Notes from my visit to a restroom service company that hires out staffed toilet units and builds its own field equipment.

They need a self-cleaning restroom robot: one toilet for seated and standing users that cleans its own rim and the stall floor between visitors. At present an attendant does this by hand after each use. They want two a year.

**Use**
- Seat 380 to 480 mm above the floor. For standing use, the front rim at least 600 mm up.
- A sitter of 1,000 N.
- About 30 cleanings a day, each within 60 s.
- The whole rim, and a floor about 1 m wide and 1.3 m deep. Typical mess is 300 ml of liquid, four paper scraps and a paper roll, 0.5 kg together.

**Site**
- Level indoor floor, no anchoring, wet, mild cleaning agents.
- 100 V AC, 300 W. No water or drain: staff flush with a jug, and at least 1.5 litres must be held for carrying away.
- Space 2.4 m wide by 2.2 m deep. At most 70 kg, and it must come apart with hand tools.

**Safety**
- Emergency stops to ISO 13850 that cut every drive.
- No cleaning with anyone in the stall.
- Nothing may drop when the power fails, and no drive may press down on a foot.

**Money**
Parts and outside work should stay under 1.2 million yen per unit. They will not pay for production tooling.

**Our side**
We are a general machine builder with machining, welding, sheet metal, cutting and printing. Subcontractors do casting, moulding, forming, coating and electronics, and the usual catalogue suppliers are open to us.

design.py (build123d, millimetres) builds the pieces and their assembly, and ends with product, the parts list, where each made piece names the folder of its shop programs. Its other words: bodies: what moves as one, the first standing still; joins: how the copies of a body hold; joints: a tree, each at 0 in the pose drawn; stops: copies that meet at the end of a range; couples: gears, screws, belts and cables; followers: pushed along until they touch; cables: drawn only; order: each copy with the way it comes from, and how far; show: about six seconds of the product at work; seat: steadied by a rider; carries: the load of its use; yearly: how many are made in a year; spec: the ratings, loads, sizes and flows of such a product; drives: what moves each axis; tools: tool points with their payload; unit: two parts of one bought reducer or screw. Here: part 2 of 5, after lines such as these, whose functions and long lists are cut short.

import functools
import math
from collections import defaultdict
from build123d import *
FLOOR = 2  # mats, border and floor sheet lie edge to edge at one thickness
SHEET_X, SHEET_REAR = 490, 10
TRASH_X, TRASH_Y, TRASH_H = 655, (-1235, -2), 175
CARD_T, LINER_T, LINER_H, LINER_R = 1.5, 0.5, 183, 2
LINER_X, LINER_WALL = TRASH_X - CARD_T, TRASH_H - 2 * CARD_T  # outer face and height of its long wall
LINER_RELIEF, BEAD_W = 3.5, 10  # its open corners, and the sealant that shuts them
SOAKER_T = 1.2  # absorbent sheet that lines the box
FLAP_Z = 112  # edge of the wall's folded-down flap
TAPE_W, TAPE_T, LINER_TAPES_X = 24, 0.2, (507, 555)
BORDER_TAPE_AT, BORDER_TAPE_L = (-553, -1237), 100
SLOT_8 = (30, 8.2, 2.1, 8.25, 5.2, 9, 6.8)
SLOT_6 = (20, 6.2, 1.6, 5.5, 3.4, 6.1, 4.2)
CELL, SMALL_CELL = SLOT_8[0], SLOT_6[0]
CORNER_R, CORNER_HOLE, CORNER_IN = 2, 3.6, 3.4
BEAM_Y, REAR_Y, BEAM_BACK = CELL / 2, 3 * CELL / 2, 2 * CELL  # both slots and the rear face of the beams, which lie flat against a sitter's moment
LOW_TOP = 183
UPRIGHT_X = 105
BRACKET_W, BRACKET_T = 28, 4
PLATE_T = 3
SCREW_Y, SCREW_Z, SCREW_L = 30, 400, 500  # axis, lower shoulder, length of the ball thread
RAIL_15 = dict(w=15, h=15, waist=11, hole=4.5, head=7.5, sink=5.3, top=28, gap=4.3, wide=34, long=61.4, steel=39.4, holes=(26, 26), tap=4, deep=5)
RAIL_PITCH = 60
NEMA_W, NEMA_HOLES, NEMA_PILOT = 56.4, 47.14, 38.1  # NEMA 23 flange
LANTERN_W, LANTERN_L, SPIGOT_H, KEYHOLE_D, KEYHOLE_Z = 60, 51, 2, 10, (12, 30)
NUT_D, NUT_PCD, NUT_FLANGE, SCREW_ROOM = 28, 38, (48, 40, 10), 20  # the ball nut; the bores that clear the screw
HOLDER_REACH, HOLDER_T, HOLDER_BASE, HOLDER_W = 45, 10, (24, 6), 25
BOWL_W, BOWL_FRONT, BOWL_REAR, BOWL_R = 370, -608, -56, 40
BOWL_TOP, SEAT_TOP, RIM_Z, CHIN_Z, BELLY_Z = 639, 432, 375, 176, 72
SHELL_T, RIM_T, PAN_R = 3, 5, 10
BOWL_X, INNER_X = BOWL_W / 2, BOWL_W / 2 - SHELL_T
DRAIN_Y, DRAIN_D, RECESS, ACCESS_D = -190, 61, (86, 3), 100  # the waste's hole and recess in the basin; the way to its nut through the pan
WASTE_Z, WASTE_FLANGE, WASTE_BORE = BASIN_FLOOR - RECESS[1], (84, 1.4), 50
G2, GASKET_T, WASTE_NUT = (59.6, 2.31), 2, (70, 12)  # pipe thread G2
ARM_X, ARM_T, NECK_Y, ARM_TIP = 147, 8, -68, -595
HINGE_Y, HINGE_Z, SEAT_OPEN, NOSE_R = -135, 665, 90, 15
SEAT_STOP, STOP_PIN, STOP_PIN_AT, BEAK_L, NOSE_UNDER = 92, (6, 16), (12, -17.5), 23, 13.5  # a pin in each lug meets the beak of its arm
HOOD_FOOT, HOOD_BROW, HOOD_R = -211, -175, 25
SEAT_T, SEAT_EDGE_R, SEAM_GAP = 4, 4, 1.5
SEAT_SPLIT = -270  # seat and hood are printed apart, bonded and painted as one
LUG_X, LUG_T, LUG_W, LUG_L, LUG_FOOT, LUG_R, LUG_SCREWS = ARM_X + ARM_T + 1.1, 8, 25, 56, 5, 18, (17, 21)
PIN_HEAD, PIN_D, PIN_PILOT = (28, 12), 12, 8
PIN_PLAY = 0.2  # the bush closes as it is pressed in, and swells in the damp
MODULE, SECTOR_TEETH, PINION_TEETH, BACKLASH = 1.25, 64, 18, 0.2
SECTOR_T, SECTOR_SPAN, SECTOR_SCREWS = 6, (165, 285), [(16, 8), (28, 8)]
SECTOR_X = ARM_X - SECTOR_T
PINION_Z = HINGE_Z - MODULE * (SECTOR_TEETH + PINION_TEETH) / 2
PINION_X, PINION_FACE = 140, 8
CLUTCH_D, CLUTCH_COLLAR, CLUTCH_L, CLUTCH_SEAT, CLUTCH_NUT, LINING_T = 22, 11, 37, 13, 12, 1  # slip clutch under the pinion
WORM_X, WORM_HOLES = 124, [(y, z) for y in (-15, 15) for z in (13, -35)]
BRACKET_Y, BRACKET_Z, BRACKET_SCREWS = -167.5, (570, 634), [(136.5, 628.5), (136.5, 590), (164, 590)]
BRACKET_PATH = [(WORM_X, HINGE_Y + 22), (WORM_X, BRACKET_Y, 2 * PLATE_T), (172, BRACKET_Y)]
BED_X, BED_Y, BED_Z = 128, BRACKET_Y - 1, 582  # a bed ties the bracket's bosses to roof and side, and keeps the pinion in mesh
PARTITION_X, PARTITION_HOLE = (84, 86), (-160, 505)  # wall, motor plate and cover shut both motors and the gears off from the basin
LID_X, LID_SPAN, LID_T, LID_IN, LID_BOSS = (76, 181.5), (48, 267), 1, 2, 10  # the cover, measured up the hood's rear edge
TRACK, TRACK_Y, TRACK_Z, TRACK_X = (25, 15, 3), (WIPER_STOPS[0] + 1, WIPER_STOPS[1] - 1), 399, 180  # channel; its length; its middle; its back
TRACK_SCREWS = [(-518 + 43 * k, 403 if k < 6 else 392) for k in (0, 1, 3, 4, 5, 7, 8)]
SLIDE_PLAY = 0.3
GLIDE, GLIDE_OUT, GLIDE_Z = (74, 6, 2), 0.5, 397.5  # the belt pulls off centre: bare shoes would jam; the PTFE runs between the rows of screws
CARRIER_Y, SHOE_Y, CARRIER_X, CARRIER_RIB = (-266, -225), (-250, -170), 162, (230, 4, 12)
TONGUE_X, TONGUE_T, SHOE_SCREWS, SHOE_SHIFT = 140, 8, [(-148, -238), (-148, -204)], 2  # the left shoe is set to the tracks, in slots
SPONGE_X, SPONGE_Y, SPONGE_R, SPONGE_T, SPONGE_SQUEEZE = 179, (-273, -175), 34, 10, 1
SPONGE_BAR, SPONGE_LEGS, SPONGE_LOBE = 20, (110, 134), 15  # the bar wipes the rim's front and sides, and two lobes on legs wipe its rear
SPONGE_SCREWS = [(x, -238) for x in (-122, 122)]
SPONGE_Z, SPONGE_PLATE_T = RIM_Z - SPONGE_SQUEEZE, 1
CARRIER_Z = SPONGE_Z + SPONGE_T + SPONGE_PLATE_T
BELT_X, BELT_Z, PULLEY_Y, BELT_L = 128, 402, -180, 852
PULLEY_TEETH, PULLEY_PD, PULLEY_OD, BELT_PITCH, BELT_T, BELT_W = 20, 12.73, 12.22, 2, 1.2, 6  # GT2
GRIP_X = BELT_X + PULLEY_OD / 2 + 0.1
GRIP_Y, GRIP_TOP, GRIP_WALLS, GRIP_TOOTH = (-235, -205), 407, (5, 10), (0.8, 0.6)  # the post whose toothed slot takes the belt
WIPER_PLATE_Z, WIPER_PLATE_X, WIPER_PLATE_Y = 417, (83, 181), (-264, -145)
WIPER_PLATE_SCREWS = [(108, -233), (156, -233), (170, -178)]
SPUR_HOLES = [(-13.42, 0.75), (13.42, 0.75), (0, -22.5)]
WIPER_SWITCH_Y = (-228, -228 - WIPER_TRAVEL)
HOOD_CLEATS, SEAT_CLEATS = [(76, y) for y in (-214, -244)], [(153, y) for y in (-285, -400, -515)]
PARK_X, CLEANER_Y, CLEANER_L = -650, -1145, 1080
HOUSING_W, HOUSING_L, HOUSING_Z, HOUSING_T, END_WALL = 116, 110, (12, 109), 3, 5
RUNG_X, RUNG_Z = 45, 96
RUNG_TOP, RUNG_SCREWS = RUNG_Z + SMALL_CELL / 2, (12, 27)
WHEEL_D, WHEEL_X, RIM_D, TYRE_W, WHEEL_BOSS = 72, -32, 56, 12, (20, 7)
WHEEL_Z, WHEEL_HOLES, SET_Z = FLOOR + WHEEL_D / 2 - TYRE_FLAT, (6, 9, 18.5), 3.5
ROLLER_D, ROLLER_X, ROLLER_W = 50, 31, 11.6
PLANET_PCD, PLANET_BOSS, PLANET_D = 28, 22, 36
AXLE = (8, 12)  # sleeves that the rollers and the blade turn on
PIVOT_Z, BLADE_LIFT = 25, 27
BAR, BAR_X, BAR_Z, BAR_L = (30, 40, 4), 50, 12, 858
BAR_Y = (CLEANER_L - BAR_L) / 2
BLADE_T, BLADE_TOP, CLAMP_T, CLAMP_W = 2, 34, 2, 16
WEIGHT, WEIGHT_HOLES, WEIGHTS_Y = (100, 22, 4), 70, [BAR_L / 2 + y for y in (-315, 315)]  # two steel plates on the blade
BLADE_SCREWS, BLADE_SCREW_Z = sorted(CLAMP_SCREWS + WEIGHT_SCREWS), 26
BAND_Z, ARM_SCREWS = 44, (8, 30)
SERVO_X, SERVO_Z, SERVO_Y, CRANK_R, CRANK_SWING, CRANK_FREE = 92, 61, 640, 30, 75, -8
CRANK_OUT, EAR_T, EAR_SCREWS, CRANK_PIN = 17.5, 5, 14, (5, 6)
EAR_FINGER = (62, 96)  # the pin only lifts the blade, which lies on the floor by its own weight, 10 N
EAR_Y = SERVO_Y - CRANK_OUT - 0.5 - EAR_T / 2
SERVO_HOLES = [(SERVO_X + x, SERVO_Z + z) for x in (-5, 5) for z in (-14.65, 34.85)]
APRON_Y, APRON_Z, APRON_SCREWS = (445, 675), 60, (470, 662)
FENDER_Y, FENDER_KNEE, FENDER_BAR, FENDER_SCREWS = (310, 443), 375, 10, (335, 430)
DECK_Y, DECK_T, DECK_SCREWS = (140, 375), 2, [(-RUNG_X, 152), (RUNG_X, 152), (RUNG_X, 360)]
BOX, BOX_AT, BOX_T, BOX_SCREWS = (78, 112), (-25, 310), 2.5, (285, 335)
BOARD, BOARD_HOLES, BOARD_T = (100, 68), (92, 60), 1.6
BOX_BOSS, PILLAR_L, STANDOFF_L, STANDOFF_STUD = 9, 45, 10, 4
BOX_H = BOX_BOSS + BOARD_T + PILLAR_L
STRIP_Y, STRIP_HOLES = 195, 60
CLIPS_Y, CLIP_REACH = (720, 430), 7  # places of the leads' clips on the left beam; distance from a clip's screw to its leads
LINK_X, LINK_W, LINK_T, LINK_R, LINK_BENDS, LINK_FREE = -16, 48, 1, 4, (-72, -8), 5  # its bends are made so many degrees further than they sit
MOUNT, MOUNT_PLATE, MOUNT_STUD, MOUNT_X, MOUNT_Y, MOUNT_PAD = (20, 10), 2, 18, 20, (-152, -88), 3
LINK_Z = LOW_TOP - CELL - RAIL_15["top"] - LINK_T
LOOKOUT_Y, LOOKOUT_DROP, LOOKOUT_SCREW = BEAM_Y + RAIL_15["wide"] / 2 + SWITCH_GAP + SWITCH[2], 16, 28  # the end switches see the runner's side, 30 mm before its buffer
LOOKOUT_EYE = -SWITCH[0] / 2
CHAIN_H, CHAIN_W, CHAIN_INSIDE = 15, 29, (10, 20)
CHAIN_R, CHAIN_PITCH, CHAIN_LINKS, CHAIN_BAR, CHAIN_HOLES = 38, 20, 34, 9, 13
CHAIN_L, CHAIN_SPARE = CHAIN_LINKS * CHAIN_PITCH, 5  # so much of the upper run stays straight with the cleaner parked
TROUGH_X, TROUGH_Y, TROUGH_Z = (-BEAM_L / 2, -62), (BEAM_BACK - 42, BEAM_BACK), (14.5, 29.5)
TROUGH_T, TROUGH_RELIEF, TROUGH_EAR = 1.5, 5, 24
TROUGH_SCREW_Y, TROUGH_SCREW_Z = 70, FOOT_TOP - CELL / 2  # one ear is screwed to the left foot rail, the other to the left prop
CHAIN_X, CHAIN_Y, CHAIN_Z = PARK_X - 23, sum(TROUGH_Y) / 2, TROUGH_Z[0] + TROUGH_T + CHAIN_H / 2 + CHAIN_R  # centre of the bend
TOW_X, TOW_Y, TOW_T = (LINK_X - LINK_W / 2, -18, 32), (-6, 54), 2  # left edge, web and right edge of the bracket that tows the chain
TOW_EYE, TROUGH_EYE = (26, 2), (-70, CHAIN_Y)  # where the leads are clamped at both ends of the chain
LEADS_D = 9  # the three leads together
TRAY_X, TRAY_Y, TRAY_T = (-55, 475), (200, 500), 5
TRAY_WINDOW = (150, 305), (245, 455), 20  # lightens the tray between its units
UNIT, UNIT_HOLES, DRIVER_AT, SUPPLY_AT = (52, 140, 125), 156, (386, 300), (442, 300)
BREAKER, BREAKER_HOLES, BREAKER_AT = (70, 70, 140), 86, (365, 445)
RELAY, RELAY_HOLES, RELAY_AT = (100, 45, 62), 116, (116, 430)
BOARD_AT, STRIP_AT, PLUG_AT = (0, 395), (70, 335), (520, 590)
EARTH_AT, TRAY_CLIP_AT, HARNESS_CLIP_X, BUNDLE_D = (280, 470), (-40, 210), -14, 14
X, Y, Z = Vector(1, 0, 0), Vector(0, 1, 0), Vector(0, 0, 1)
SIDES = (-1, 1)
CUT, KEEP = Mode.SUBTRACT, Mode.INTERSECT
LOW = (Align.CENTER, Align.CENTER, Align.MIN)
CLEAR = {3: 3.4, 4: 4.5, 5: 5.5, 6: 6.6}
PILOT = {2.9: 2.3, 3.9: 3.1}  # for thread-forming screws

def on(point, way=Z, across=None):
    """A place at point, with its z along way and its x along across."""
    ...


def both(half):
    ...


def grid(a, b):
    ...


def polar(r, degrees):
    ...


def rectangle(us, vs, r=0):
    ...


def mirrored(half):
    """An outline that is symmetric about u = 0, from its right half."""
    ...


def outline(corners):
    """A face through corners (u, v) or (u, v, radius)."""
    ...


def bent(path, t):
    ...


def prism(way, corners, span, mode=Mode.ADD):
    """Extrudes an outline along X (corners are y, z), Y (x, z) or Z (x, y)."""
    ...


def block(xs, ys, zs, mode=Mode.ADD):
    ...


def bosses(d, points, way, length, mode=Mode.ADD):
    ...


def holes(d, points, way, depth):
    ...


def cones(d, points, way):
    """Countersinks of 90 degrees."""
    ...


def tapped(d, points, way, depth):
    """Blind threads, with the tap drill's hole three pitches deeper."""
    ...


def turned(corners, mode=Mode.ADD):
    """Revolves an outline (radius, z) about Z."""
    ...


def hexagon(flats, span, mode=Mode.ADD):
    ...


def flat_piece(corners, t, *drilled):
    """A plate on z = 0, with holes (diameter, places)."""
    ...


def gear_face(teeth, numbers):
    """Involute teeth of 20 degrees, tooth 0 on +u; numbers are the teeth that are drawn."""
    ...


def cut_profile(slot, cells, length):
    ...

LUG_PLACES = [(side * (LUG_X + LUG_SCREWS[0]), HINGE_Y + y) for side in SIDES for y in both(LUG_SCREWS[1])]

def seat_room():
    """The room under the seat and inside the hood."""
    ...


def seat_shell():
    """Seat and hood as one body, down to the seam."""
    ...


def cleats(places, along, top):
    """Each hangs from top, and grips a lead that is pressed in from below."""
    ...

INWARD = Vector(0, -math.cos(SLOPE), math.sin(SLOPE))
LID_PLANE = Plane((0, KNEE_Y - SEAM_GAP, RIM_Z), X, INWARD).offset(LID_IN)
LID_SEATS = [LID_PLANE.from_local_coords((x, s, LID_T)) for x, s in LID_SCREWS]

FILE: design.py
def make_hood():
    plate_top = WIPER_PLATE_Z + PLATE_T
    with BuildPart() as inside:
        block(PARTITION_X, (SEAT_SPLIT, BOWL_REAR), (plate_top + SLIDE_PLAY, BOWL_TOP))
        split(bisect_by=LID_PLANE.offset(LID_T))
        holes(12, [(PARTITION_X[0], *PARTITION_HOLE)], X, SEAT_T)  # both motors' leads
        with Locations(*[on(p, INWARD) for p in LID_SEATS]):
            Box(LID_BOSS, LID_BOSS, LID_BOSS, align=LOW)
        bosses(12, [(x, BRACKET_Y, z) for x, z in BRACKET_SCREWS], -Y, 25)
        block((BED_X, INNER_X), (HOOD_FOOT, BED_Y), (BED_Z, BOWL_TOP))
        cleats(HOOD_CLEATS, X, BOWL_TOP)
        bosses(11, [(x, y, plate_top) for x, y in WIPER_PLATE_SCREWS], Z, 16)
        x, y = WIPER_PLATE_SCREWS[-1]
        block((x, INNER_X), (y - 5.5, y + 5.5), (plate_top, plate_top + 16))
        add(seat_room(), mode=KEEP)
    with BuildPart() as hood:
        add(seat_shell())
        block(both(BOWL_W), (SEAT_SPLIT, 0), (0, BOWL_TOP), KEEP)
        add(inside.part)
        holes(5, [(x, BRACKET_Y, z) for x, z in BRACKET_SCREWS], -Y, 7.5)  # inserts of the seat motor's bracket
        holes(PILOT[2.9], LID_SEATS, INWARD, LID_BOSS)
        holes(PILOT[2.9], [(x, y, plate_top) for x, y in WIPER_PLATE_SCREWS], Z, 8.5)
        holes(CLEAR[4], [(x, y, BOWL_TOP) for x, y in LUG_PLACES], -Z, SEAT_T)
        block((SECTOR_X - 1, ARM_X + 1), (HINGE_Y - 35, HINGE_Y + 35), (BOWL_TOP - SEAT_T - 1, BOWL_TOP), CUT)  # the sector dips through
        holes(12, [(0, HINGE_Y, BOWL_TOP)], -Z, SEAT_T)  # the leads pass next to the hinge's axis
    return hood.part


LUG_BASE = BOWL_TOP - HINGE_Z
LUG_SIDE = mirrored([(LUG_L / 2, LUG_BASE), (LUG_L / 2, LUG_BASE + LUG_FOOT), (LUG_R - 4, LUG_R, LUG_R - 1)])
STOP_PIN_SEAT, STOP_PIN_HOLES = STOP_PIN[0] - 0.02, [(u, STOP_PIN_AT[1]) for u in both(STOP_PIN_AT[0])]


def make_hinge_lug():
    """The hinge's axis is z, and the foot lies toward -y."""
    with BuildPart() as lug:
        prism(Z, LUG_SIDE, (0, LUG_T))
        block(both(LUG_L / 2), (LUG_BASE, LUG_BASE + LUG_FOOT), (0, LUG_W))
        holes(PIN_D + 2, [(0, 0)], Z, LUG_T)
        cones(PIN_D + 2.8, [(0, 0)], Z)
        holes(STOP_PIN_SEAT, STOP_PIN_HOLES, Z, LUG_T)  # for either hand
        holes(CLEAR[4], [(x, LUG_BASE, LUG_SCREWS[0]) for x in both(LUG_SCREWS[1])], Y, LUG_FOOT)
    return lug.part


PIN_NECK, PIN_R = LUG_T + 1.3, (PIN_D - PIN_PLAY) / 2
PIN_SIDE = [(PIN_PILOT / 2 - 0.42, 0.3 - ARM_T), (PIN_PILOT / 2 - 0.02, 0.7 - ARM_T), (PIN_PILOT / 2 - 0.02, 0), (PIN_R - 0.4, 0), (PIN_R, 0.4), (PIN_R, PIN_NECK),
            (PIN_HEAD[0] / 2 - 0.5, PIN_NECK), (PIN_HEAD[0] / 2, PIN_NECK + 0.5), (PIN_HEAD[0] / 2, PIN_NECK + PIN_HEAD[1] - 1), (PIN_HEAD[0] / 2 - 1, PIN_NECK + PIN_HEAD[1])]


def make_hinge_pin():
    with BuildPart() as pin:
        turned([(0, PIN_SIDE[0][1]), *PIN_SIDE, (0, PIN_SIDE[-1][1])])
        tapped(5, [(0, 0, PIN_SIDE[0][1])], Z, 14)
        cones(5.4, [(0, 0, PIN_SIDE[0][1])], Z)
    return pin.part


SECTOR_TIP = MODULE * (SECTOR_TEETH / 2 + 1)


def sector_blank():
    """The hinge's axis is z; x and y are the product's y and z."""
    with BuildPart() as blank:
        Cylinder(SECTOR_TIP, SECTOR_T, align=LOW)
        prism(Z, [(0, 0), polar(2 * SECTOR_TIP, SECTOR_SPAN[0]), polar(3 * SECTOR_TIP, sum(SECTOR_SPAN) / 2), polar(2 * SECTOR_TIP, SECTOR_SPAN[1])], (0, SECTOR_T), KEEP)
        prism(Z, [(-30, 0), (0, -30), (12, -8, 6), (36, 0, 5), (36, NOSE_R, 5), (-12, NOSE_R, 10), polar(30, SECTOR_SPAN[0])], (0, SECTOR_T))
        holes(CLEAR[5], [(0, 0)], Z, SECTOR_T)
        holes(CLEAR[4], SECTOR_SCREWS, Z, SECTOR_T)
    return blank.part


def make_sector():
    with BuildPart() as sector:
        add(sector_blank())
        prism(Z, [*gear_face(SECTOR_TEETH, range(SECTOR_TEETH // 4, SECTOR_TEETH - 8)), (SECTOR_TIP, -NOSE_R), (SECTOR_TIP, SECTOR_TIP)], (0, SECTOR_T), KEEP)
    return sector.part


def make_pinion():
    with BuildPart() as pinion:
        prism(Z, gear_face(PINION_TEETH, range(PINION_TEETH)), (0, PINION_FACE))
        holes(CLUTCH_SEAT, [(0, 0)], Z, PINION_FACE)
        cones(CLUTCH_SEAT + 0.6, [(0, 0)], Z)
    return pinion.part


SPIGOT_R, SPIGOT_END = CLUTCH_SEAT / 2 - 0.02, CLUTCH_COLLAR + LINING_T + PINION_FACE - 0.5
CLUTCH_THREAD = CLUTCH_L - SPIGOT_END - 2.5
CLUTCH_SIDE = [(CLUTCH_NUT / 2 - 0.6, CLUTCH_L), (CLUTCH_NUT / 2, CLUTCH_L - 0.6), (CLUTCH_NUT / 2, SPIGOT_END), (SPIGOT_R, SPIGOT_END - 0.5), (SPIGOT_R, CLUTCH_COLLAR),
               (CLUTCH_D / 2, CLUTCH_COLLAR), (CLUTCH_D / 2, 0.5), (CLUTCH_D / 2 - 0.5, 0)]


def make_clutch_hub():
    """Two disc springs press the pinion against its collar, so that a hand on the seat slips it before the teeth or the worm give."""
    with BuildPart() as hub:
        turned([(4, CLUTCH_L), *CLUTCH_SIDE, (4, 0)])
        cones(8.8, [(0, 0)], Z)
        holes(5, [(0, 0, CLUTCH_COLLAR / 2)], X, CLUTCH_D)
    return hub.part


def make_seat_motor_bracket():
    with BuildPart() as bracket:
        prism(Z, bent(BRACKET_PATH, PLATE_T), BRACKET_Z)
        holes(15, [(WORM_X, HINGE_Y, PINION_Z)], X, PLATE_T)
        with BuildSketch(Plane.YZ.offset(WORM_X)):
            with Locations(*[(HINGE_Y + y, PINION_Z + z) for y, z in WORM_HOLES]):
                SlotOverall(6, CLEAR[4], rotation=90)  # sets the backlash
        extrude(amount=PLATE_T, mode=CUT)
        holes(CLEAR[4], [(x, BRACKET_Y, z) for x, z in BRACKET_SCREWS], Y, PLATE_T)
    return bracket.part


# ======== Rim wiper
def wiper_track(side):
    """A channel that opens toward the seat's middle; its back lies on x = 0."""
    h, w, t = TRACK
    with BuildPart() as track:
        block((0, -side * w), TRACK_Y, both(h / 2))
        block((-side * t, -side * w), TRACK_Y, both(h / 2 - t), CUT)
        holes(3, [(0, y, z - TRACK_Z) for y, z in TRACK_SCREWS], -X * side, t)
    return track.part


def make_left_track():
    return wiper_track(-1)


def make_right_track():
    return wiper_track(1)


SHOE_X = TRACK_X - TRACK[2] - SLIDE_PLAY - GLIDE_OUT


def shoe(side):
    """Runs in a track; its tongue lies on the carrier's deck."""
    deck, (low, high) = CARRIER_Z + SHELL_T, [TRACK_Z + z for z in both(TRACK[0] / 2 - TRACK[2] - SLIDE_PLAY)]
    prism(X, rectangle(SHOE_Y, (low, high), 2), (side * (CARRIER_X + 3), side * SHOE_X))
    tongue = [(TONGUE_X, deck), (CARRIER_X, deck), (CARRIER_X, low), (SHOE_X - 3, low), (SHOE_X - 3, deck + TONGUE_T), (TONGUE_X, deck + TONGUE_T)]
    prism(Y, [(side * x, z) for x, z in tongue], (SHOE_Y[0] + 5, SPONGE_Y[1] - SPONGE_LOBE))
    with Locations((side * SHOE_X, sum(SHOE_Y) / 2, GLIDE_Z)):  # pocket of the wear strip, which the track shuts in
        Box(2 * (GLIDE[2] - GLIDE_OUT), GLIDE[0] + 0.4, GLIDE[1] + 0.4, mode=CUT)


def make_wiper_carrier():
    deck, floor, (tooth, deep), face = CARRIER_Z + SHELL_T, BELT_Z - BELT_W / 2 - 0.5, GRIP_TOOTH, GRIP_X - 0.2
    with BuildPart() as carrier:
        prism(Z, mirrored([(CARRIER_X, CARRIER_Y[0], 20), (CARRIER_X, SPONGE_Y[1], 3), (SPONGE_LEGS[0], SPONGE_Y[1], 3), (SPONGE_LEGS[0], CARRIER_Y[1], 10)]), (CARRIER_Z, deck))
        length, t, h = CARRIER_RIB
        for y in (CARRIER_Y[0], CARRIER_Y[1] - t):
            block(both(length / 2), (y, y + t), (deck, deck + h))
        block(both(TONGUE_X - SHOE_SHIFT - 1), (CARRIER_Y[1] - t, CARRIER_Y[1]), (deck, deck + TONGUE_T))  # lower, under the belt
        shoe(1)
        bosses(9, [(x, y, deck) for x, y in SPONGE_SCREWS], Z, 5)
        holes(4, [(x, y, CARRIER_Z) for x, y in SPONGE_SCREWS], Z, 7)  # inserts of the sponge plate
        block((GRIP_X - GRIP_WALLS[0], GRIP_X + GRIP_WALLS[1]), GRIP_Y, (deck, GRIP_TOP))
        back = GRIP_X + BELT_T
        prism(Y, [(face, floor), (back, floor), (back, GRIP_TOP - 1), (back + 1, GRIP_TOP), (face - 1, GRIP_TOP), (face, GRIP_TOP - 1)], GRIP_Y, CUT)
        for y in range(GRIP_Y[0] + 1, GRIP_Y[1], BELT_PITCH):  # they stand between the belt's teeth
            prism(Y, [(face, floor), (face + deep, floor), (face + deep, GRIP_TOP - 2), (face, GRIP_TOP - 1)], (y - tooth / 2, y + tooth / 2))
        with BuildSketch(Plane.XY.offset(CARRIER_Z)):
            with Locations(*SHOE_SCREWS):
                SlotCenterToCenter(2 * SHOE_SHIFT, CLEAR[3])
        extrude(amount=SHELL_T, mode=CUT)
    return carrier.part


def make_wiper_shoe():
    with BuildPart() as left:
        shoe(-1)
        holes(4, [(x, y, CARRIER_Z + SHELL_T) for x, y in SHOE_SCREWS], Z, TONGUE_T)
    return left.part


SPONGE_PLAN = mirrored([(SPONGE_X, SPONGE_Y[0], SPONGE_R), (SPONGE_X, SPONGE_Y[0] + SPONGE_R + 3, 1.5), (SPONGE_LEGS[1], SPONGE_Y[0] + SPONGE_BAR, 3), (SPONGE_LEGS[1], SPONGE_Y[1] - SPONGE_LOBE, 3),
                        (SPONGE_X, SPONGE_Y[1] - SPONGE_LOBE, 2), (SPONGE_X, SPONGE_Y[1], 2), (SPONGE_LEGS[0], SPONGE_Y[1], 3), (SPONGE_LEGS[0], SPONGE_Y[0] + SPONGE_BAR, 5)])


def make_sponge_plate():
    """Comes off with its sponge by two screws, with the seat open."""
    return flat_piece(SPONGE_PLAN, SPONGE_PLATE_T, (CLEAR[3], SPONGE_SCREWS))


def make_rim_sponge():
    """Soft open-cell polyurethane of 25 kg/m3, 3 kPa at this squeeze: it presses 10 N on the rim's sides and 30 N on its front."""
    return flat_piece(SPONGE_PLAN, SPONGE_T, (10, SPONGE_SCREWS))


SPUR_SCREWS = [(BELT_X - x, PULLEY_Y - y) for x, y in SPUR_HOLES]


def make_wiper_motor_plate():
    with BuildPart() as plate:
        add(flat_piece(rectangle(WIPER_PLATE_X, WIPER_PLATE_Y, 4), PLATE_T, (12.3, [(BELT_X, PULLEY_Y)]), (CLEAR[3], SPUR_SCREWS), (3, [(GRIP_X, WIPER_SWITCH_Y[0])])))
        with BuildSketch():
            with Locations(*WIPER_PLATE_SCREWS):
                SlotOverall(6.4, CLEAR[3], rotation=90)  # tightens the belt
        extrude(amount=PLATE_T, mode=CUT)
    return plate.part


# ======== Floor cleaner
PLANET_SCREWS = [(WHEEL_X + u, WHEEL_Z + v) for u, v in (polar(PLANET_PCD / 2, 45 + 90 * k) for k in range(4))]
ROLLER_Z = FLOOR + ROLLER_D / 2


def make_front_housing():
    """Open below; the beams pass through its inner wall and end at the outer one, y = 0."""
    half, (low, top), fit = HOUSING_W / 2, HOUSING_Z, SMALL_CELL / 2 + 0.3
    with BuildPart() as housing:
        block(both(half), (0, HOUSING_L), HOUSING_Z)
        fillet([e for e in housing.edges() if e.center().Z > low + 1 and e.center().Y < HOUSING_L - 1], 4)
        block(both(half - HOUSING_T), (END_WALL, HOUSING_L - END_WALL), (low, RUNG_TOP), CUT)
        for side in SIDES:
            block((side * (RUNG_X - fit - HOUSING_T), side * (half - HOUSING_T)), (END_WALL, HOUSING_L - END_WALL), (RUNG_Z - fit - HOUSING_T, RUNG_TOP))
            block((side * (RUNG_X - fit), side * (half - HOUSING_T)), (END_WALL, HOUSING_L), (RUNG_Z - fit, RUNG_TOP), CUT)
        holes(CLEAR[4], [(RUNG_X, y, top) for y in RUNG_SCREWS], -Z, HOUSING_T)
        holes(CLEAR[4], [(-half, y, RUNG_Z) for y in RUNG_SCREWS], X, HOUSING_T)
        holes(PLANET_BOSS + 0.3, [(WHEEL_X, END_WALL, WHEEL_Z)], -Y, 3)
        holes(10, [(WHEEL_X, 0, WHEEL_Z)], Y, END_WALL)
        holes(CLEAR[3], [(x, 0, z) for x, z in PLANET_SCREWS], Y, END_WALL)
        cones(6.7, [(x, 0, z) for x, z in PLANET_SCREWS], Y)
        holes(PLANET_D + 2, [(WHEEL_X, HOUSING_L, WHEEL_Z)], -Y, END_WALL)
        holes(5.3, [(ROLLER_X, 0, ROLLER_Z), (0, HOUSING_L - END_WALL, PIVOT_Z)], Y, END_WALL)
    return housing.part


MOUNTS = [(x, y) for x in both(MOUNT_X) for y in MOUNT_Y]


def make_rear_housing():
    """The front one mirrored, with a thicker roof for the rubber mounts."""
    with BuildPart() as housing:
        add(mirror(make_front_housing(), Plane.XZ, mode=Mode.PRIVATE))
        block(both(RUNG_X - SMALL_CELL / 2 - HOUSING_T), (END_WALL - HOUSING_L, -END_WALL), (RUNG_TOP - MOUNT_PAD, RUNG_TOP))
        holes(CLEAR[6], [(x, y - CLEANER_Y - CLEANER_L, HOUSING_Z[1]) for x, y in MOUNTS], -Z, HOUSING_T + MOUNT_PAD)
    return housing.part


def make_cleaner_beam():
    return cut_profile(SLOT_6, 1, CLEANER_L - 2 * END_WALL)


WHEEL_SIDE = [(WHEEL_BOSS[0] / 2 - 0.5, 0), (WHEEL_BOSS[0] / 2, 0.5), (WHEEL_BOSS[0] / 2, WHEEL_BOSS[1]), (RIM_D / 2 - 0.5, WHEEL_BOSS[1]), (RIM_D / 2, WHEEL_BOSS[1] + 0.5),
              (RIM_D / 2, WHEEL_BOSS[1] + TYRE_W - 0.5), (RIM_D / 2 - 0.5, WHEEL_BOSS[1] + TYRE_W)]
SPOKE_HOLES = [polar(WHEEL_HOLES[2], 360 / WHEEL_HOLES[0] * (k + 0.5)) for k in range(WHEEL_HOLES[0])]


def make_wheel():
    with BuildPart() as wheel:
        turned([(4, 0), *WHEEL_SIDE, (4, WHEEL_SIDE[-1][1])])
        cones(8.8, [(0, 0)], Z)
        holes(WHEEL_HOLES[1], [(x, y, WHEEL_BOSS[1]) for x, y in SPOKE_HOLES], Z, TYRE_W)
        holes(4, [(0, 0, SET_Z)], X, WHEEL_BOSS[0])
    return wheel.part


def make_tyre():
    with BuildPart() as tyre:
        turned(rectangle((RIM_D / 2, WHEEL_D / 2), (0, TYRE_W)))
    return tyre.part


ROLLER_BORE = AXLE[0] + 0.2
ROLLER_SIDE = [(ROLLER_D / 2 - 1, 0), (ROLLER_D / 2, 1), (ROLLER_D / 2, ROLLER_W - 1), (ROLLER_D / 2 - 1, ROLLER_W)]


def make_roller():
    with BuildPart() as roller:
        turned([(ROLLER_BORE / 2, 0), *ROLLER_SIDE, (ROLLER_BORE / 2, ROLLER_W)])
    return roller.part


LINK_CARRIAGE = [(LINK_X + x, BEAM_Y + y) for x, y in grid(*RAIL_15["holes"])]
MOUNT_TOP, FORK_X, FORK_Y = HOUSING_Z[1] + MOUNT[1], MOUNT_X + 14, (MOUNT_Y[0] - 12, MOUNT_Y[1] + 10)
LINK_PATH = [(FORK_Y[0], MOUNT_TOP), (LINK_BENDS[0], MOUNT_TOP, LINK_R), (LINK_BENDS[1], LINK_Z, LINK_R), (BEAM_Y + 18, LINK_Z)]


def make_guide_link():
    """The mounts' studs slide into its fork, so that four nuts free the cleaner."""
    (left, right), (front, root), rear = [LINK_X + x for x in both(LINK_W / 2)], FORK_Y, LINK_PATH[-1][0]
    with BuildPart() as link:
        prism(X, bent(LINK_PATH, LINK_T), (left, FORK_X))
        prism(Z, [(left, front, 3), (FORK_X, front, 3), (FORK_X, root, 5), (right, root, 4), (right, rear, 4), (left, rear, 4)], (0, LOW_TOP), KEEP)
        with BuildSketch(Plane.XY.offset(MOUNT_TOP)):
            with Locations(*[(x, front) for x in both(MOUNT_X)]):
                SlotCenterToCenter(2 * (MOUNT_Y[1] - front), CLEAR[6], rotation=90)
        extrude(amount=LINK_T, mode=CUT)
        holes(CLEAR[4], [(x, y, LINK_Z) for x, y in LINK_CARRIAGE], Z, LINK_T)
    return link.part


def make_sweep_switch_holder():
    """Hangs in the low beam's rear slot; the head of its switch stands at x = 0."""
    (length, t), left, low = HOLDER_BASE, LOOKOUT_EYE - 8, -LOOKOUT_DROP - 8
    with BuildPart() as holder:
        block((left, LOOKOUT_SCREW + length / 2), (REAR_Y - 8, LOOKOUT_Y + HOLDER_T), (-t, 0))
        prism(Y, [(left, 0), (left, low, 3), (12, low, 3), (12, 0)], (LOOKOUT_Y, LOOKOUT_Y + HOLDER_T))
        holes(CLEAR[6], [(LOOKOUT_SCREW, REAR_Y)], -Z, t)
        holes(PILOT[2.9], [(LOOKOUT_EYE, LOOKOUT_Y, -LOOKOUT_DROP)], Y, HOLDER_T)
    return holder.part


BAR_ARM_HOLES = [y for s in ARM_SCREWS for y in (s, BAR_L - s)]
BAR_EAR_HOLES = [EAR_Y - BAR_Y + y for y in both(EAR_SCREWS)]


def make_blade_bar():
    """An angle along y, with its corner at the origin."""
    w, h, t = BAR
    with BuildPart() as bar:
        prism(Y, [(0, 0), (0, h), (-t, h), (-t, t), (-w, t), (-w, 0)], (0, BAR_L))
        holes(4, [(0, y, BLADE_SCREW_Z - BAR_Z) for y in BLADE_SCREWS] + [(0, y, BAND_Z - BAR_Z) for y in BAR_EAR_HOLES], -X, t)
        holes(CLEAR[4], [(0, y, BAND_Z - BAR_Z) for y in BAR_ARM_HOLES], -X, t)
    return bar.part


def make_blade():
    with BuildPart() as blade:
        with BuildSketch():
            add(outline(rectangle((0, BAR_L), (FLOOR, BLADE_TOP))))
            with Locations(*[(y, BLADE_SCREW_Z) for y in BLADE_SCREWS]):
                SlotOverall(8.5, CLEAR[4], rotation=90, mode=CUT)  # sets the edge to the floor
        extrude(amount=BLADE_T)
    return blade.part

def make_blade_clamp():
    return flat_piece(rectangle((0, BAR_L), (BLADE_TOP - CLAMP_W, BLADE_TOP), 2), CLAMP_T, (CLEAR[4], [(y, BLADE_SCREW_Z) for y in BLADE_SCREWS]))


def make_blade_weight():
    length, h, t = WEIGHT
    return flat_piece(rectangle(both(length / 2), (BLADE_TOP - h, BLADE_TOP), 2), t, (CLEAR[4], [(y, BLADE_SCREW_Z) for y in both(WEIGHT_HOLES / 2)]))


def make_floor_pad():
    return flat_piece(rectangle((BAR_X - BAR[0], BAR_X), (0, BAR_L)), BAR_Z - FLOOR)


def make_front_blade_arm():
    """Its hub lies against the housing at y = 0, and its foot in the bar's corner."""
    inside, floor, top, inset = BAR_X - BAR[2], BAR_Z + BAR[2], BAR_Z + BAR[1], BAR_Y - HOUSING_L
    with BuildPart() as arm:
        prism(Y, [(-9, floor, 8), (inside, floor, 1), (inside, top), (inside - 13, top), (-9, PIVOT_Z + 8, 8)], (0.4, AXLE[1] - 0.4))
        prism(Y, rectangle((inside - 13, inside), (BAND_Z - 8, top)), (0.4, inset + ARM_SCREWS[1] + 8))
        holes(AXLE[0] + 0.4, [(0, 0, PIVOT_Z)], Y, AXLE[1])
        holes(PILOT[3.9], [(inside, inset + y, BAND_Z) for y in ARM_SCREWS], -X, 13)
    return arm.part


def make_rear_blade_arm():
    with BuildPart() as arm:
        add(mirror(make_front_blade_arm(), Plane.XZ, mode=Mode.PRIVATE))
    return arm.part


def make_blade_ear():
    """The servo's crank pin lifts it from below."""
    (root, tip), under, (low, top) = EAR_FINGER, BAND_Z + CRANK_PIN[0] / 2, (BAND_Z - 8, BAND_Z + 8)
    with BuildPart() as ear:
        prism(X, rectangle(both(EAR_SCREWS + 7), (low, top), 3), (BAR_X, BAR_X + 4))
        prism(Y, [(BAR_X, low), (root - 4, low, 2), (root, under, 3), (tip, under, 2), (tip, top, 2), (BAR_X, top)], both(EAR_T / 2))
        holes(CLEAR[4], [(BAR_X, y, BAND_Z) for y in both(EAR_SCREWS)], X, 4)
    return ear.part


APRON_X = RUNG_X + SMALL_CELL / 2


def make_servo_bracket():
    """Hangs on the right beam; its apron keeps the leads off the blade."""
    with BuildPart() as bracket:
        prism(X, [(APRON_Y[0], APRON_Z, 4), (SERVO_Y - 50, APRON_Z, 4), (SERVO_Y - 40, RUNG_TOP - SMALL_CELL), (APRON_Y[1], RUNG_TOP - SMALL_CELL, 3), (APRON_Y[1], RUNG_TOP, 3), (APRON_Y[0], RUNG_TOP, 3)], (APRON_X, APRON_X + HOUSING_T))
        prism(Y, [(APRON_X, RUNG_TOP), (APRON_X, RUNG_TOP - SMALL_CELL), (SERVO_X - 16, 70, 8), (SERVO_X - 16, 40, 4), (SERVO_X + 16, 40, 4), (SERVO_X + 16, RUNG_TOP, 6)], (SERVO_Y, SERVO_Y + 7))
        block((SERVO_X - 10.25, SERVO_X + 10.25), (SERVO_Y, SERVO_Y + 7), (SERVO_Z - 10.35, SERVO_Z + 30.55), CUT)
        holes(PILOT[2.9], [(x, SERVO_Y, z) for x, z in SERVO_HOLES], Y, 7)
        holes(CLEAR[4], [(APRON_X, y, RUNG_Z) for y in APRON_SCREWS], X, HOUSING_T)
    return bracket.part


def make_lead_fender():
    """An open frame ahead of the apron; it keeps the leads that leave the driver box off the blade."""
    (front, rear), under = FENDER_Y, RUNG_TOP - SMALL_CELL
    with BuildPart() as fender:
        prism(Z, [(front, RUNG_TOP, 2), (front, RUNG_TOP - 6, 2), (FENDER_KNEE, APRON_Z, 6), (rear, APRON_Z, 3), (rear, RUNG_TOP, 3)], (0, HOUSING_T))
        prism(Z, [(FENDER_KNEE - 24, under, 2), (FENDER_KNEE + 3, APRON_Z + FENDER_BAR, 3), (rear - FENDER_BAR, APRON_Z + FENDER_BAR, 3), (rear - FENDER_BAR, under, 3)], (0, HOUSING_T), CUT)
        holes(CLEAR[4], [(y, RUNG_Z) for y in FENDER_SCREWS], Z, HOUSING_T)
    return fender.part


def make_deck_plate():
    return flat_piece(rectangle(both(APRON_X), DECK_Y, 4), DECK_T, (CLEAR[4], DECK_SCREWS + [(-RUNG_X, y) for y in BOX_SCREWS]), (CLEAR[3], [(x, STRIP_Y) for x in both(STRIP_HOLES / 2)]))


def make_cleaner_stop_plate():
    return flat_piece(rectangle(both(APRON_X), both(22), 4), DECK_T, (22.3, [(0, 0)]), (CLEAR[4], [(x, 0) for x in both(RUNG_X)]))


BOX_POSTS = grid(*BOARD_HOLES[::-1])


def make_driver_box():
    w, length = BOX
    with BuildPart() as box:
        prism(Z, rectangle(both(w / 2), both(length / 2), 5), (0, BOX_H))
        prism(Z, rectangle(both(w / 2 - BOX_T), both(length / 2 - BOX_T), 2.5), (BOX_T, BOX_H), CUT)
        bosses(9, BOX_POSTS, Z, BOX_BOSS)
        holes(4, [(x, y, BOX_BOSS) for x, y in BOX_POSTS], -Z, 7)
        holes(CLEAR[4], [(-RUNG_X - BOX_AT[0], y - BOX_AT[1]) for y in BOX_SCREWS], Z, BOX_T)
        prism(Y, rectangle(both(24), (24, 42), 5), both(length), CUT)  # leads and air
    return box.part


def make_box_lid():
    return flat_piece(rectangle(both(BOX[0] / 2), both(BOX[1] / 2), 5), DECK_T, (CLEAR[3], BOX_POSTS))


# ======== Drag chain
def along_chain(s):
    """A place on the chain's middle line, s from its moving end, about the centre of its bend; z points out of the loop."""
    turn = min(max(s - CHAIN_SPARE, 0) / CHAIN_R, math.pi)
    return Rot(0, -math.degrees(turn), 0) * Pos(CHAIN_SPARE + turn * CHAIN_R - s, 0, CHAIN_R)


CHAIN_AT, CHAIN_WALL = Pos(CHAIN_X, CHAIN_Y, CHAIN_Z), (CHAIN_H - CHAIN_INSIDE[0]) / 2
MOVING_END, FIXED_END = (CHAIN_AT * along_chain(s) for s in (-CHAIN_PITCH / 2, CHAIN_L + CHAIN_PITCH / 2))
MOVING_SCREWS, FIXED_SCREWS = ([(end.position.X, CHAIN_Y + y) for y in both(CHAIN_HOLES / 2)] for end in (MOVING_END, FIXED_END))
TROUGH_CLIP_AT = (TROUGH_EYE[0], TROUGH_EYE[1] + CLIP_REACH + LEADS_D / 2)
TROUGH_WALL_X, TROUGH_TOP = (TROUGH_X[0] + TROUGH_RELIEF, TROUGH_X[1]), TROUGH_SCREW_Z + TROUGH_EAR / 2


def trough_walls(low):
    """Outlines of the front and the rear wall (x, z) and of the end (y, z), from the height low upward."""
    (left, right), rim, top, half = TROUGH_WALL_X, TROUGH_Z[1], TROUGH_TOP, TROUGH_EAR / 2
    near, far, tip = TROUGH_Y[0] + TROUGH_RELIEF, TROUGH_Y[1] - TROUGH_RELIEF, TROUGH_SCREW_Y + half
    front = [(left, rim, 3), (left, low), (right, low), (right, rim, 3)]
    rear = [*front, (half - UPRIGHT_X, rim, 3), (half - UPRIGHT_X, top, 4), (-half - UPRIGHT_X, top, 4), (-half - UPRIGHT_X, rim, 3)]
    return front, rear, [(near, top, 4), (near, low), (far, low), (far, top - TROUGH_EAR, 3), (tip, top - TROUGH_EAR, 4), (tip, top, 4)]


def make_chain_trough():
    """Carries the chain's lower run above the floor; its open end and corners let splashes out."""
    (near, far), under, left, t = TROUGH_Y, TROUGH_Z[0], TROUGH_X[0], TROUGH_T
    low = under + TROUGH_RELIEF
    front, rear, end = trough_walls(low)
    with BuildPart() as trough:
        prism(X, bent([(near, low), (near, under, t), (far, under, t), (far, low)], t), TROUGH_WALL_X)
        prism(Y, bent([(left, low), (left, under, t), (TROUGH_WALL_X[0], under)], t), (near + TROUGH_RELIEF, far - TROUGH_RELIEF))
        prism(Y, front, (near, near + t))
        prism(Y, rear, (far - t, far))
        prism(X, end, (left, left + t))
        holes(CLEAR[6], [(left, TROUGH_SCREW_Y, TROUGH_SCREW_Z)], X, t)
        holes(CLEAR[6], [(-UPRIGHT_X, far, TROUGH_SCREW_Z)], -Y, t)
        holes(CLEAR[3], [(x, y, under) for x, y in FIXED_SCREWS], Z, t)
        holes(CLEAR[4], [(*TROUGH_CLIP_AT, under)], Z, t)
    return trough.part


TOW_Z, TOW_CLIP_AT = CHAIN_Z + CHAIN_R + CHAIN_H / 2, (TOW_EYE[0] - CLIP_REACH - LEADS_D / 2, TOW_EYE[1])
TOW_PATH = [(TOW_X[0], LINK_Z - TOW_T), (TOW_X[1], LINK_Z - TOW_T, TOW_T), (TOW_X[1], TOW_Z, TOW_T), (TOW_X[2], TOW_Z)]
TOW_SCREWS, LINK_SCREWS = LINK_CARRIAGE[:2], LINK_CARRIAGE[2:]


def make_tow_bracket():
    """Shares two of the guide link's screws, so that the chain pulls on the runner and not on the spring."""
    with BuildPart() as bracket:
        prism(Y, bent(TOW_PATH, TOW_T), TOW_Y)
        prism(Z, rectangle(TOW_X[::2], TOW_Y, 4), (0, LOW_TOP), KEEP)
        holes(CLEAR[4], [(x, y, LINK_Z) for x, y in TOW_SCREWS], -Z, TOW_T)
        holes(CLEAR[3], [(x - PARK_X, y, TOW_Z) for x, y in MOVING_SCREWS], Z, TOW_T)
        holes(CLEAR[4], [(*TOW_CLIP_AT, TOW_Z)], Z, TOW_T)
    return bracket.part


# ======== Electrics
def make_drive_board():
    return flat_piece(rectangle(both(BOARD[0] / 2), both(BOARD[1] / 2)), BOARD_T, (3.2, grid(*BOARD_HOLES)))


UNIT_SCREWS = [*[(x, y + dy) for (x, y), pitch in ((DRIVER_AT, UNIT_HOLES), (SUPPLY_AT, UNIT_HOLES), (RELAY_AT, RELAY_HOLES)) for dy in both(pitch / 2)],
               *[(BREAKER_AT[0] + dx, BREAKER_AT[1]) for dx in both(BREAKER_HOLES / 2)]]
TRAY_POSTS = [(BOARD_AT[0] + x, BOARD_AT[1] + y) for x, y in grid(*BOARD_HOLES)]
TRAY_STRIP = [(STRIP_AT[0] + x, STRIP_AT[1]) for x in both(STRIP_HOLES / 2)]


def make_electrics_tray():
    with BuildPart() as tray:
        add(flat_piece(rectangle(TRAY_X, TRAY_Y, 10), TRAY_T, (4, [*UNIT_SCREWS, EARTH_AT, TRAY_CLIP_AT]), (3, TRAY_POSTS + TRAY_STRIP)))
        prism(Z, rectangle(*TRAY_WINDOW), (0, TRAY_T), CUT)
    return tray.part


# ======== Standard parts
CAP_HEADS = {3: (5.5, 3, 2.5), 4: (7, 4, 3), 5: (8.5, 5, 4), 6: (10, 6, 5)}  # across, high, key
BUTTON_HEADS = {3: (5.7, 1.65, 2), 4: (7.6, 2.2, 2.5), 5: (9.5, 2.75, 3), 6: (10.5, 3.3, 4)}
PAN_HEADS = {2.9: (5.5, 2.4), 3.9: (7.4, 3.2)}
WASHERS = {3: (3.2, 7, 0.5), 4: (4.3, 9, 0.8), 5: (5.3, 10, 1), 6: (6.4, 12, 1.6)}
BEARINGS = {6000: (10, 15.1, 26, 8), 6001: (12, 17.1, 28, 8)}  # bore, inner ring, outside, width
HAMMERS = {CELL: (16, 7.8, 4.2, 1.8, 1.6), SMALL_CELL: (10, 5.8, 3.1, 1.6, 1.3)}  # long, wide, thick, bevel, neck


def shank(d, length):
    return [(0, -length), (0.4 * d, -length), (d / 2, 0.1 * d - length), (d / 2, 0)]


def ring(bore, outside, span):
    with BuildPart() as part:
        turned(rectangle((bore / 2, outside / 2), span))
    return part.part


def make_cap_screw(d, length):
    across, high, key = CAP_HEADS[d]
    with BuildPart() as screw:
        turned([*shank(d, length), (across / 2, 0), (across / 2, 0.9 * high), (across / 2 - 0.1 * high, high), (0, high)])
        hexagon(key, (0.45 * high, high), CUT)
    return screw.part


def make_button_screw(d, length):
    across, high, key = BUTTON_HEADS[d]
    with BuildPart() as screw:
        turned([*shank(d, length), (across / 2, 0), (across / 2, 0.2 * high), (0.33 * across, high, high), (0, high)])
        hexagon(key, (0.4 * high, high), CUT)
    return screw.part


def make_countersunk_screw(d, length):
    with BuildPart() as screw:
        turned([*shank(d, length)[:-1], (d / 2, -0.615 * d), (1.115 * d, 0), (0, 0)])
        hexagon(2 * d / 3, (-0.4 * d, 0), CUT)
    return screw.part


def make_tapping_screw(d, length):
    across, high = PAN_HEADS[d]
    with BuildPart() as screw:
        turned([(0, -length), (0.1 * d, -length), (d / 2, 0.8 * d - length), (d / 2, 0), (across / 2, 0), (across / 2, high, high / 2), (0, high)])
        for sizes in ((0.5 * d, 0.1 * d), (0.1 * d, 0.5 * d)):
            block(*map(both, sizes), (high / 2, high), CUT)
    return screw.part


def make_set_screw(d, length):
    with BuildPart() as screw:
        turned([*shank(d, length), (0, 0)])
        hexagon(d / 2, (-0.4 * length, 0), CUT)
    return screw.part


def make_dowel(d, length):
    with BuildPart() as dowel:
        Cylinder(d / 2, length, align=LOW)
        chamfer(dowel.edges().filter_by(GeomType.CIRCLE), d / 10)
    return dowel.part


def make_nut(d, flats, high, collar=0):
    with BuildPart() as nut:
        hexagon(flats, (0, high))
        if collar:
            bosses(0.9 * flats, [(0, 0, high)], Z, collar)
        holes(d, [(0, 0)], Z, high + collar)
    return nut.part


def make_washer(d):
    return ring(*WASHERS[d][:2], (0, WASHERS[d][2]))


def make_insert(d, length):
    return ring(d, d + 1, (-length, 0))


def make_inner_ring(size):
    bore, inner, _, width = BEARINGS[size]
    return ring(bore, inner, (0, width))


def make_outer_ring(size):
    _, inner, outside, width = BEARINGS[size]
    with BuildPart() as outer:
        turned([(inner / 2 + 0.1, 0.3), (outside / 2 - 2.5, 0.3), (outside / 2 - 2.5, 0), (outside / 2, 0), (outside / 2, width), (outside / 2 - 2.5, width), (outside / 2 - 2.5, width - 0.3), (inner / 2 + 0.1, width - 0.3)])
    return outer.part


def make_circlip():
    """DIN 471, 10 x 1."""
    with BuildPart() as clip:
        turned(rectangle((4.8, 6.6), (0, 1)))
        block(both(4.2), (-8, -4.8), (0, 1))
        block(both(1.2), (-8, 0), (0, 1), CUT)
        holes(1.5, [(x, -6.5) for x in both(2.7)], Z, 1)
    return clip.part


def make_hammer_nut(cell, d):
    """Its shoulders bear under the slot's lips at z = 0; the slot runs along x. The sprung ball that keeps its place is left out"""
    long, wide, thick, bevel, neck = HAMMERS[cell]
    with BuildPart() as nut:
        prism(X, mirrored([(long / 2 - bevel, -thick), (long / 2, bevel - thick), (long / 2, 0), (wide / 2, 0), (wide / 2, neck)]), both(wide / 2))
        holes(d, [(0, 0, neck)], -Z, thick + neck)
    return nut.part


def make_standoff(d, flats, length, stud):
    with BuildPart() as standoff:
        hexagon(flats, (0, length))
        bosses(d, [(0, 0)], -Z, stud)
        holes(d, [(0, 0, length)], -Z, 2 * d)
    return standoff.part


DISC, DISC_FITTED = (12.2, 25, 1.5), 1.82  # DIN 2093 A 25, 2.05 high when free: 1700 N as fitted


def make_disc_spring():
    bore, outside, t = DISC
    with BuildPart() as disc:
        turned([(outside / 2, 0), (outside / 2, t), (bore / 2, DISC_FITTED), (bore / 2, DISC_FITTED - t)])
    return disc.part


# ======== Bought fittings
def make_corner_bracket(leg, screw):
    """Its legs run along x and z; the large one's webs are hollowed."""
    t, half = BRACKET_T, BRACKET_W / 2
    web = [(leg, t), *([(leg / 3, leg / 3, leg)] if leg > CELL else []), (t, leg)]
    with BuildPart() as bracket:
        prism(Y, [(0, 0), (leg, 0), *web, (0, leg)], both(half))
        block((t, leg), both(half - 3), (t, leg), CUT)
        holes(CLEAR[6], [(screw, 0, 0)], Z, t)
        holes(CLEAR[6], [(0, 0, screw)], X, t)
    return bracket.part


def make_foot_cap():
    with BuildPart() as cap:
        prism(Z, rectangle(both(CELL / 2), both(CELL), CORNER_R), (0, 3))
        bosses(SLOT_8[-1] + 0.1, [(0, y) for y in both(CELL / 2)], -Z, 8)  # pegs with crush ribs, drawn plain
    return cap.part


FOOT_BASE, FOOT_STUD = 21, 20


def make_levelling_foot():
    """Base and stud are drawn as one, without their ball joint"""
    with BuildPart() as foot:
        turned([(0, 0), (20, 0), (20, 3.6), (10.2, 9.5), (8.6, 12), (4, 12), (4, FOOT_BASE + FOOT_STUD), (0, FOOT_BASE + FOOT_STUD)])
        hexagon(10, (FOOT_BASE - 5, FOOT_BASE))
    return foot.part


def make_absorbent_sheet():
    """Covers the box's floor and long wall, and hangs over its edge."""
    wall = LINER_X - LINER_T
    with BuildPart() as sheet:
        prism(Y, bent([(SHEET_X, LINER_T), (wall, LINER_T, LINER_R), (wall, TRASH_H, LINER_R), (TRASH_X + 3 * CARD_T, TRASH_H)], SOAKER_T), (TRASH_Y[0] + BEAD_W + 1, TRASH_Y[1] - BEAD_W - 1))
    return sheet.part


def make_sealant_bead():
    """Fills a corner of the liner, whose inner faces lie on x = 0 and y = 0."""
    with BuildPart() as bead:
        prism(Z, [(0, 0), (BEAD_W, 0), (0, BEAD_W)], (LINER_T, LINER_WALL))
        fillet(bead.edges().group_by(Axis.Z)[0].sort_by(SortBy.LENGTH)[:2], LINER_R)
    return bead.part


def make_wear_strip():
    return flat_piece(rectangle(both(GLIDE[0] / 2), both(GLIDE[1] / 2)), GLIDE[2])


def tape(way, path, span):
    with BuildPart() as strip:
        prism(way, bent(path, TAPE_T), span)
    return strip.part


def make_flap_tape():
    out = TRASH_X + 3 * CARD_T
    return tape(Y, [(out, FLAP_Z + TAPE_W / 2), (out, FLAP_Z), (TRASH_X, FLAP_Z - TAPE_W / 4), (TRASH_X, FLAP_Z - TAPE_W / 2)], TRASH_Y)


def make_liner_tape():
    front = TRASH_Y[1] - LINER_T
    return tape(X, [(front, LOW_TOP - TAPE_W), (front, LOW_TOP), (BEAM_Y - 5, LOW_TOP)], both(TAPE_W / 2))


def make_floor_tape():
    return flat_piece([(0, 0), (3 * TAPE_W, 0), (3 * TAPE_W, TAPE_W), (TAPE_W, TAPE_W), (TAPE_W, 2 * TAPE_W), (0, 2 * TAPE_W)], TAPE_T)


def make_border_tape():
    return flat_piece(rectangle(both(BORDER_TAPE_L / 2), both(TAPE_W / 2)), TAPE_T)


def make_box_tape():
    return tape(Y, [(0, 16), (0, 0), (32, 0)], both(TAPE_W))


WASTE_SEAT = RECESS[1] - WASTE_FLANGE[1]  # the gasket is squeezed to this, and the flange lies flush
WASTE_L = WASTE_Z + WASTE_SEAT - BELLY_Z - 2


def make_waste():
    """The underside of its flange is z = 0."""
    (d, t), bore = WASTE_FLANGE, WASTE_BORE / 2
    with BuildPart() as waste:
        turned([(bore, -WASTE_L), (G2[0] / 2, -WASTE_L), (G2[0] / 2, 0), (d / 2, 0), (d / 2 - t, t), (bore + 3, t), (bore, t - 3)])
    return waste.part


def make_mount_plate():
    """End plate of a rubber mount; its stud points to -z."""
    with BuildPart() as plate:
        turned([*shank(6, MOUNT_STUD), (MOUNT[0] / 2, 0), (MOUNT[0] / 2, MOUNT_PLATE), (0, MOUNT_PLATE)])
    return plate.part


def make_mount_rubber():
    with BuildPart() as rubber:
        bosses(MOUNT[0], [(0, 0, MOUNT_PLATE)], Z, MOUNT[1] - 2 * MOUNT_PLATE)
    return rubber.part


def make_hinge_bush():
    with BuildPart() as bush:
        turned([(PIN_D / 2, -1), (10, -1), (10, 0), (PIN_D / 2 + 1.04, 0), (PIN_D / 2 + 1.04, LUG_T), (PIN_D / 2, LUG_T)])
    return bush.part


# ======== Bought guides and drives
def rail_section(rail, play=0):
    half, waist, h = rail["w"] / 2 + play, rail["waist"] / 2 + play, rail["h"]
    return mirrored([(half, 0), (half, 4), (waist, 4 + half - waist), (waist, h - 4 - half + waist), (half, h - 4), (half, h - 1 + play), (half - 1, h + play)])


def rail_holes(length):
    count = int((length - 30) // RAIL_PITCH) + 1
    return [RAIL_PITCH * (k - (count - 1) / 2) for k in range(count)]


def make_rail(rail, length):
    with BuildPart() as bar:
        prism(X, rail_section(rail), both(length / 2))
        holes(rail["hole"], [(x, 0) for x in rail_holes(length)], Z, rail["h"])
        holes(rail["head"], [(x, 0, rail["h"]) for x in rail_holes(length)], -Z, rail["sink"])
    return bar.part


def make_runner(rail):
    with BuildPart() as runner:
        block(both(rail["steel"] / 2), both(rail["wide"] / 2), (rail["gap"], rail["top"]))
        block(both(rail["long"] / 2), both(rail["wide"] / 2 - 0.5), (rail["gap"], rail["top"] - 1))
        prism(X, rail_section(rail, 0.05), both(rail["long"] / 2), CUT)
        holes(rail["tap"], [(x, y, rail["top"]) for x, y in grid(*rail["holes"])], -Z, rail["deep"])
    return runner.part


JOURNAL, JOURNAL_THREAD, DRIVE_END, TAIL = (12, 36), 14, (10, 15), (10, 11)
COUPLING, COUPLING_Z, COUPLING_FLATS = (25, 30), 6, (3.5, 4.5)  # its size; gap above the motor; flats under its set screws


def make_ball_screw():
    end, groove = -JOURNAL[1] - DRIVE_END[1], SCREW_L + BEARINGS[6000][3]
    with BuildPart() as screw:
        turned([(0, end), (DRIVE_END[0] / 2, end), (DRIVE_END[0] / 2, -JOURNAL[1]), (JOURNAL[0] / 2, -JOURNAL[1]), (JOURNAL[0] / 2, 0), (8, 0), (8, SCREW_L), (TAIL[0] / 2, SCREW_L),
                (TAIL[0] / 2, groove), (4.8, groove), (4.8, groove + 1.1), (TAIL[0] / 2, groove + 1.1), (TAIL[0] / 2, SCREW_L + TAIL[1]), (0, SCREW_L + TAIL[1])])
        block(both(5), (COUPLING_FLATS[1], 5), (end, end + 12), CUT)
    return screw.part


def make_ball_nut():
    across, flats, t = NUT_FLANGE
    with BuildPart() as nut:
        turned([(8.05, -t), (across / 2, -t), (across / 2, 0), (NUT_D / 2, 0), (NUT_D / 2, 30), (8.05, 30)])
        block(both(across), both(flats / 2), (-t, 30), KEEP)
        holes(CLEAR[5], [polar(NUT_PCD / 2, a) for a in (0, 45, 135, 180, 225, 315)], -Z, t)
    return nut.part


def make_coupling():
    d, length = COUPLING
    with BuildPart() as coupling:
        turned([(4, 0), (d / 2, 0), (d / 2, 11), (d / 2 - 0.5, 11), (d / 2 - 0.5, 19), (d / 2, 19), (d / 2, length), (DRIVE_END[0] / 2, length), (DRIVE_END[0] / 2, length / 2 + 1), (4, length / 2 + 1)])
        holes(4, [(0, 0, z - COUPLING_Z) for z in KEYHOLE_Z], Y, d)
    return coupling.part


def make_motor_shaft(d, inside, out, flat, flat_length):
    """The mounting face of its motor is z = 0, and its flat looks along +x."""
    with BuildPart() as shaft:
        turned([(0, -inside), (d / 2, -inside), (d / 2, out - 0.4), (d / 2 - 0.4, out), (0, out)])
        block((flat, d), both(d), (out - flat_length, out), CUT)
    return shaft.part


NEMA_FLANGE, NEMA_L, BRAKE_L, ENCODER_L = 5, 76, 35, 20


def make_lift_motor():
    """Stepper, spring brake and encoder."""
    half, cut = NEMA_W / 2, NEMA_HOLES / 2 - 5
    with BuildPart() as motor:
        prism(Z, rectangle(both(half), both(half), 4), (-NEMA_FLANGE, 0))
        prism(Z, mirrored([(cut, -half), (cut, -cut, 4), (half, -cut), (half, cut), (cut, cut, 4), (cut, half)]), (-NEMA_L, 0))
        bosses(NEMA_PILOT, [(0, 0)], Z, 1.6)
        bosses(56, [(0, 0, -NEMA_L)], -Z, BRAKE_L)
        bosses(44, [(0, 0, -NEMA_L - BRAKE_L)], -Z, ENCODER_L)
        block(both(9), (0, half + 8), (14 - NEMA_L, 2 - NEMA_L))  # socket of the windings and the brake
        block(both(7), (0, half), (-NEMA_L - BRAKE_L - 15, -NEMA_L - BRAKE_L - 5))  # socket of the encoder
        holes(5.2, grid(NEMA_HOLES, NEMA_HOLES), -Z, NEMA_FLANGE)
        holes(8.1, [(0, 0, 1.6)], -Z, 62)
    return motor.part


WORM_BOX, WORM_CAN = ((-40, 18), 40, 33), (31.5, 52, 12)


def make_seat_motor():
    (xs, w, h), (d, length, encoder) = WORM_BOX, WORM_CAN
    with BuildPart() as motor:
        prism(Z, rectangle(xs, both(w / 2), 3), (-h, 0))
        bosses(13, [(0, 0)], Z, 1)
        bosses(d, [(xs[0], 0, -h / 2)], -X, length)
        bosses(d - 3, [(xs[0] - length, 0, -h / 2)], -X, encoder)
        holes(8.1, [(0, 0, 1)], -Z, h - 1)
        holes(4, [(z, y) for y, z in WORM_HOLES], -Z, 6)
    return motor.part


SPUR_OFFSET, SPUR_L = 7, 66


def make_wiper_motor():
    with BuildPart() as motor:
        for d, length in ((37, 22), (34.5, 53), (30, SPUR_L)):
            bosses(d, [(0, -SPUR_OFFSET)], -Z, length)
        bosses(12, [(0, 0)], Z, 6)
        holes(6.1, [(0, 0, 6)], -Z, 22)
        holes(3, SPUR_HOLES, -Z, 3.5)
    return motor.part


PLANET_L, PLANET_HOLES = 110.5, [polar(PLANET_PCD / 2, 45 + 90 * k) for k in range(4)]


def make_wheel_motor():
    with BuildPart() as motor:
        for d, length in ((PLANET_D, 39.5), (PLANET_D - 0.5, 96.5), (32, PLANET_L)):
            bosses(d, [(0, 0)], -Z, length)
        bosses(PLANET_BOSS, [(0, 0)], Z, 2.5)
        holes(8.1, [(0, 0, 2.5)], -Z, 24)
        holes(3, PLANET_HOLES, -Z, 6)
    return motor.part


PULLEY_HUB, PULLEY_SET = 11.5, 8  # from the belt's middle to the hub's end, and to the set screw
IDLER_W = 10


def pulley_rim(flange):
    return [(flange / 2, -4.5), (flange / 2, -3.5), (PULLEY_OD / 2, -3.5), (PULLEY_OD / 2, 3.5), (flange / 2, 3.5)]


def make_belt_pulley():
    with BuildPart() as pulley:
        turned([(3, -4.5), *pulley_rim(16), (8, PULLEY_HUB), (3, PULLEY_HUB)])
        holes(3, [(0, 0, PULLEY_SET)], X, 8)
    return pulley.part


def make_belt_idler():
    with BuildPart() as idler:
        turned([(4.05, -4.5), *pulley_rim(18), (9, 4.5), (4.05, 4.5), (4.05, 2), (3.55, 2), (3.55, -2), (4.05, -2)])
    return idler.part


def make_idler_hub():
    with BuildPart() as hub:
        turned([(2.55, -IDLER_W / 2), (4, -IDLER_W / 2), (4, -2.05), (3.5, -2.05), (3.5, 2.05), (4, 2.05), (4, IDLER_W / 2), (2.55, IDLER_W / 2)])
    return hub.part
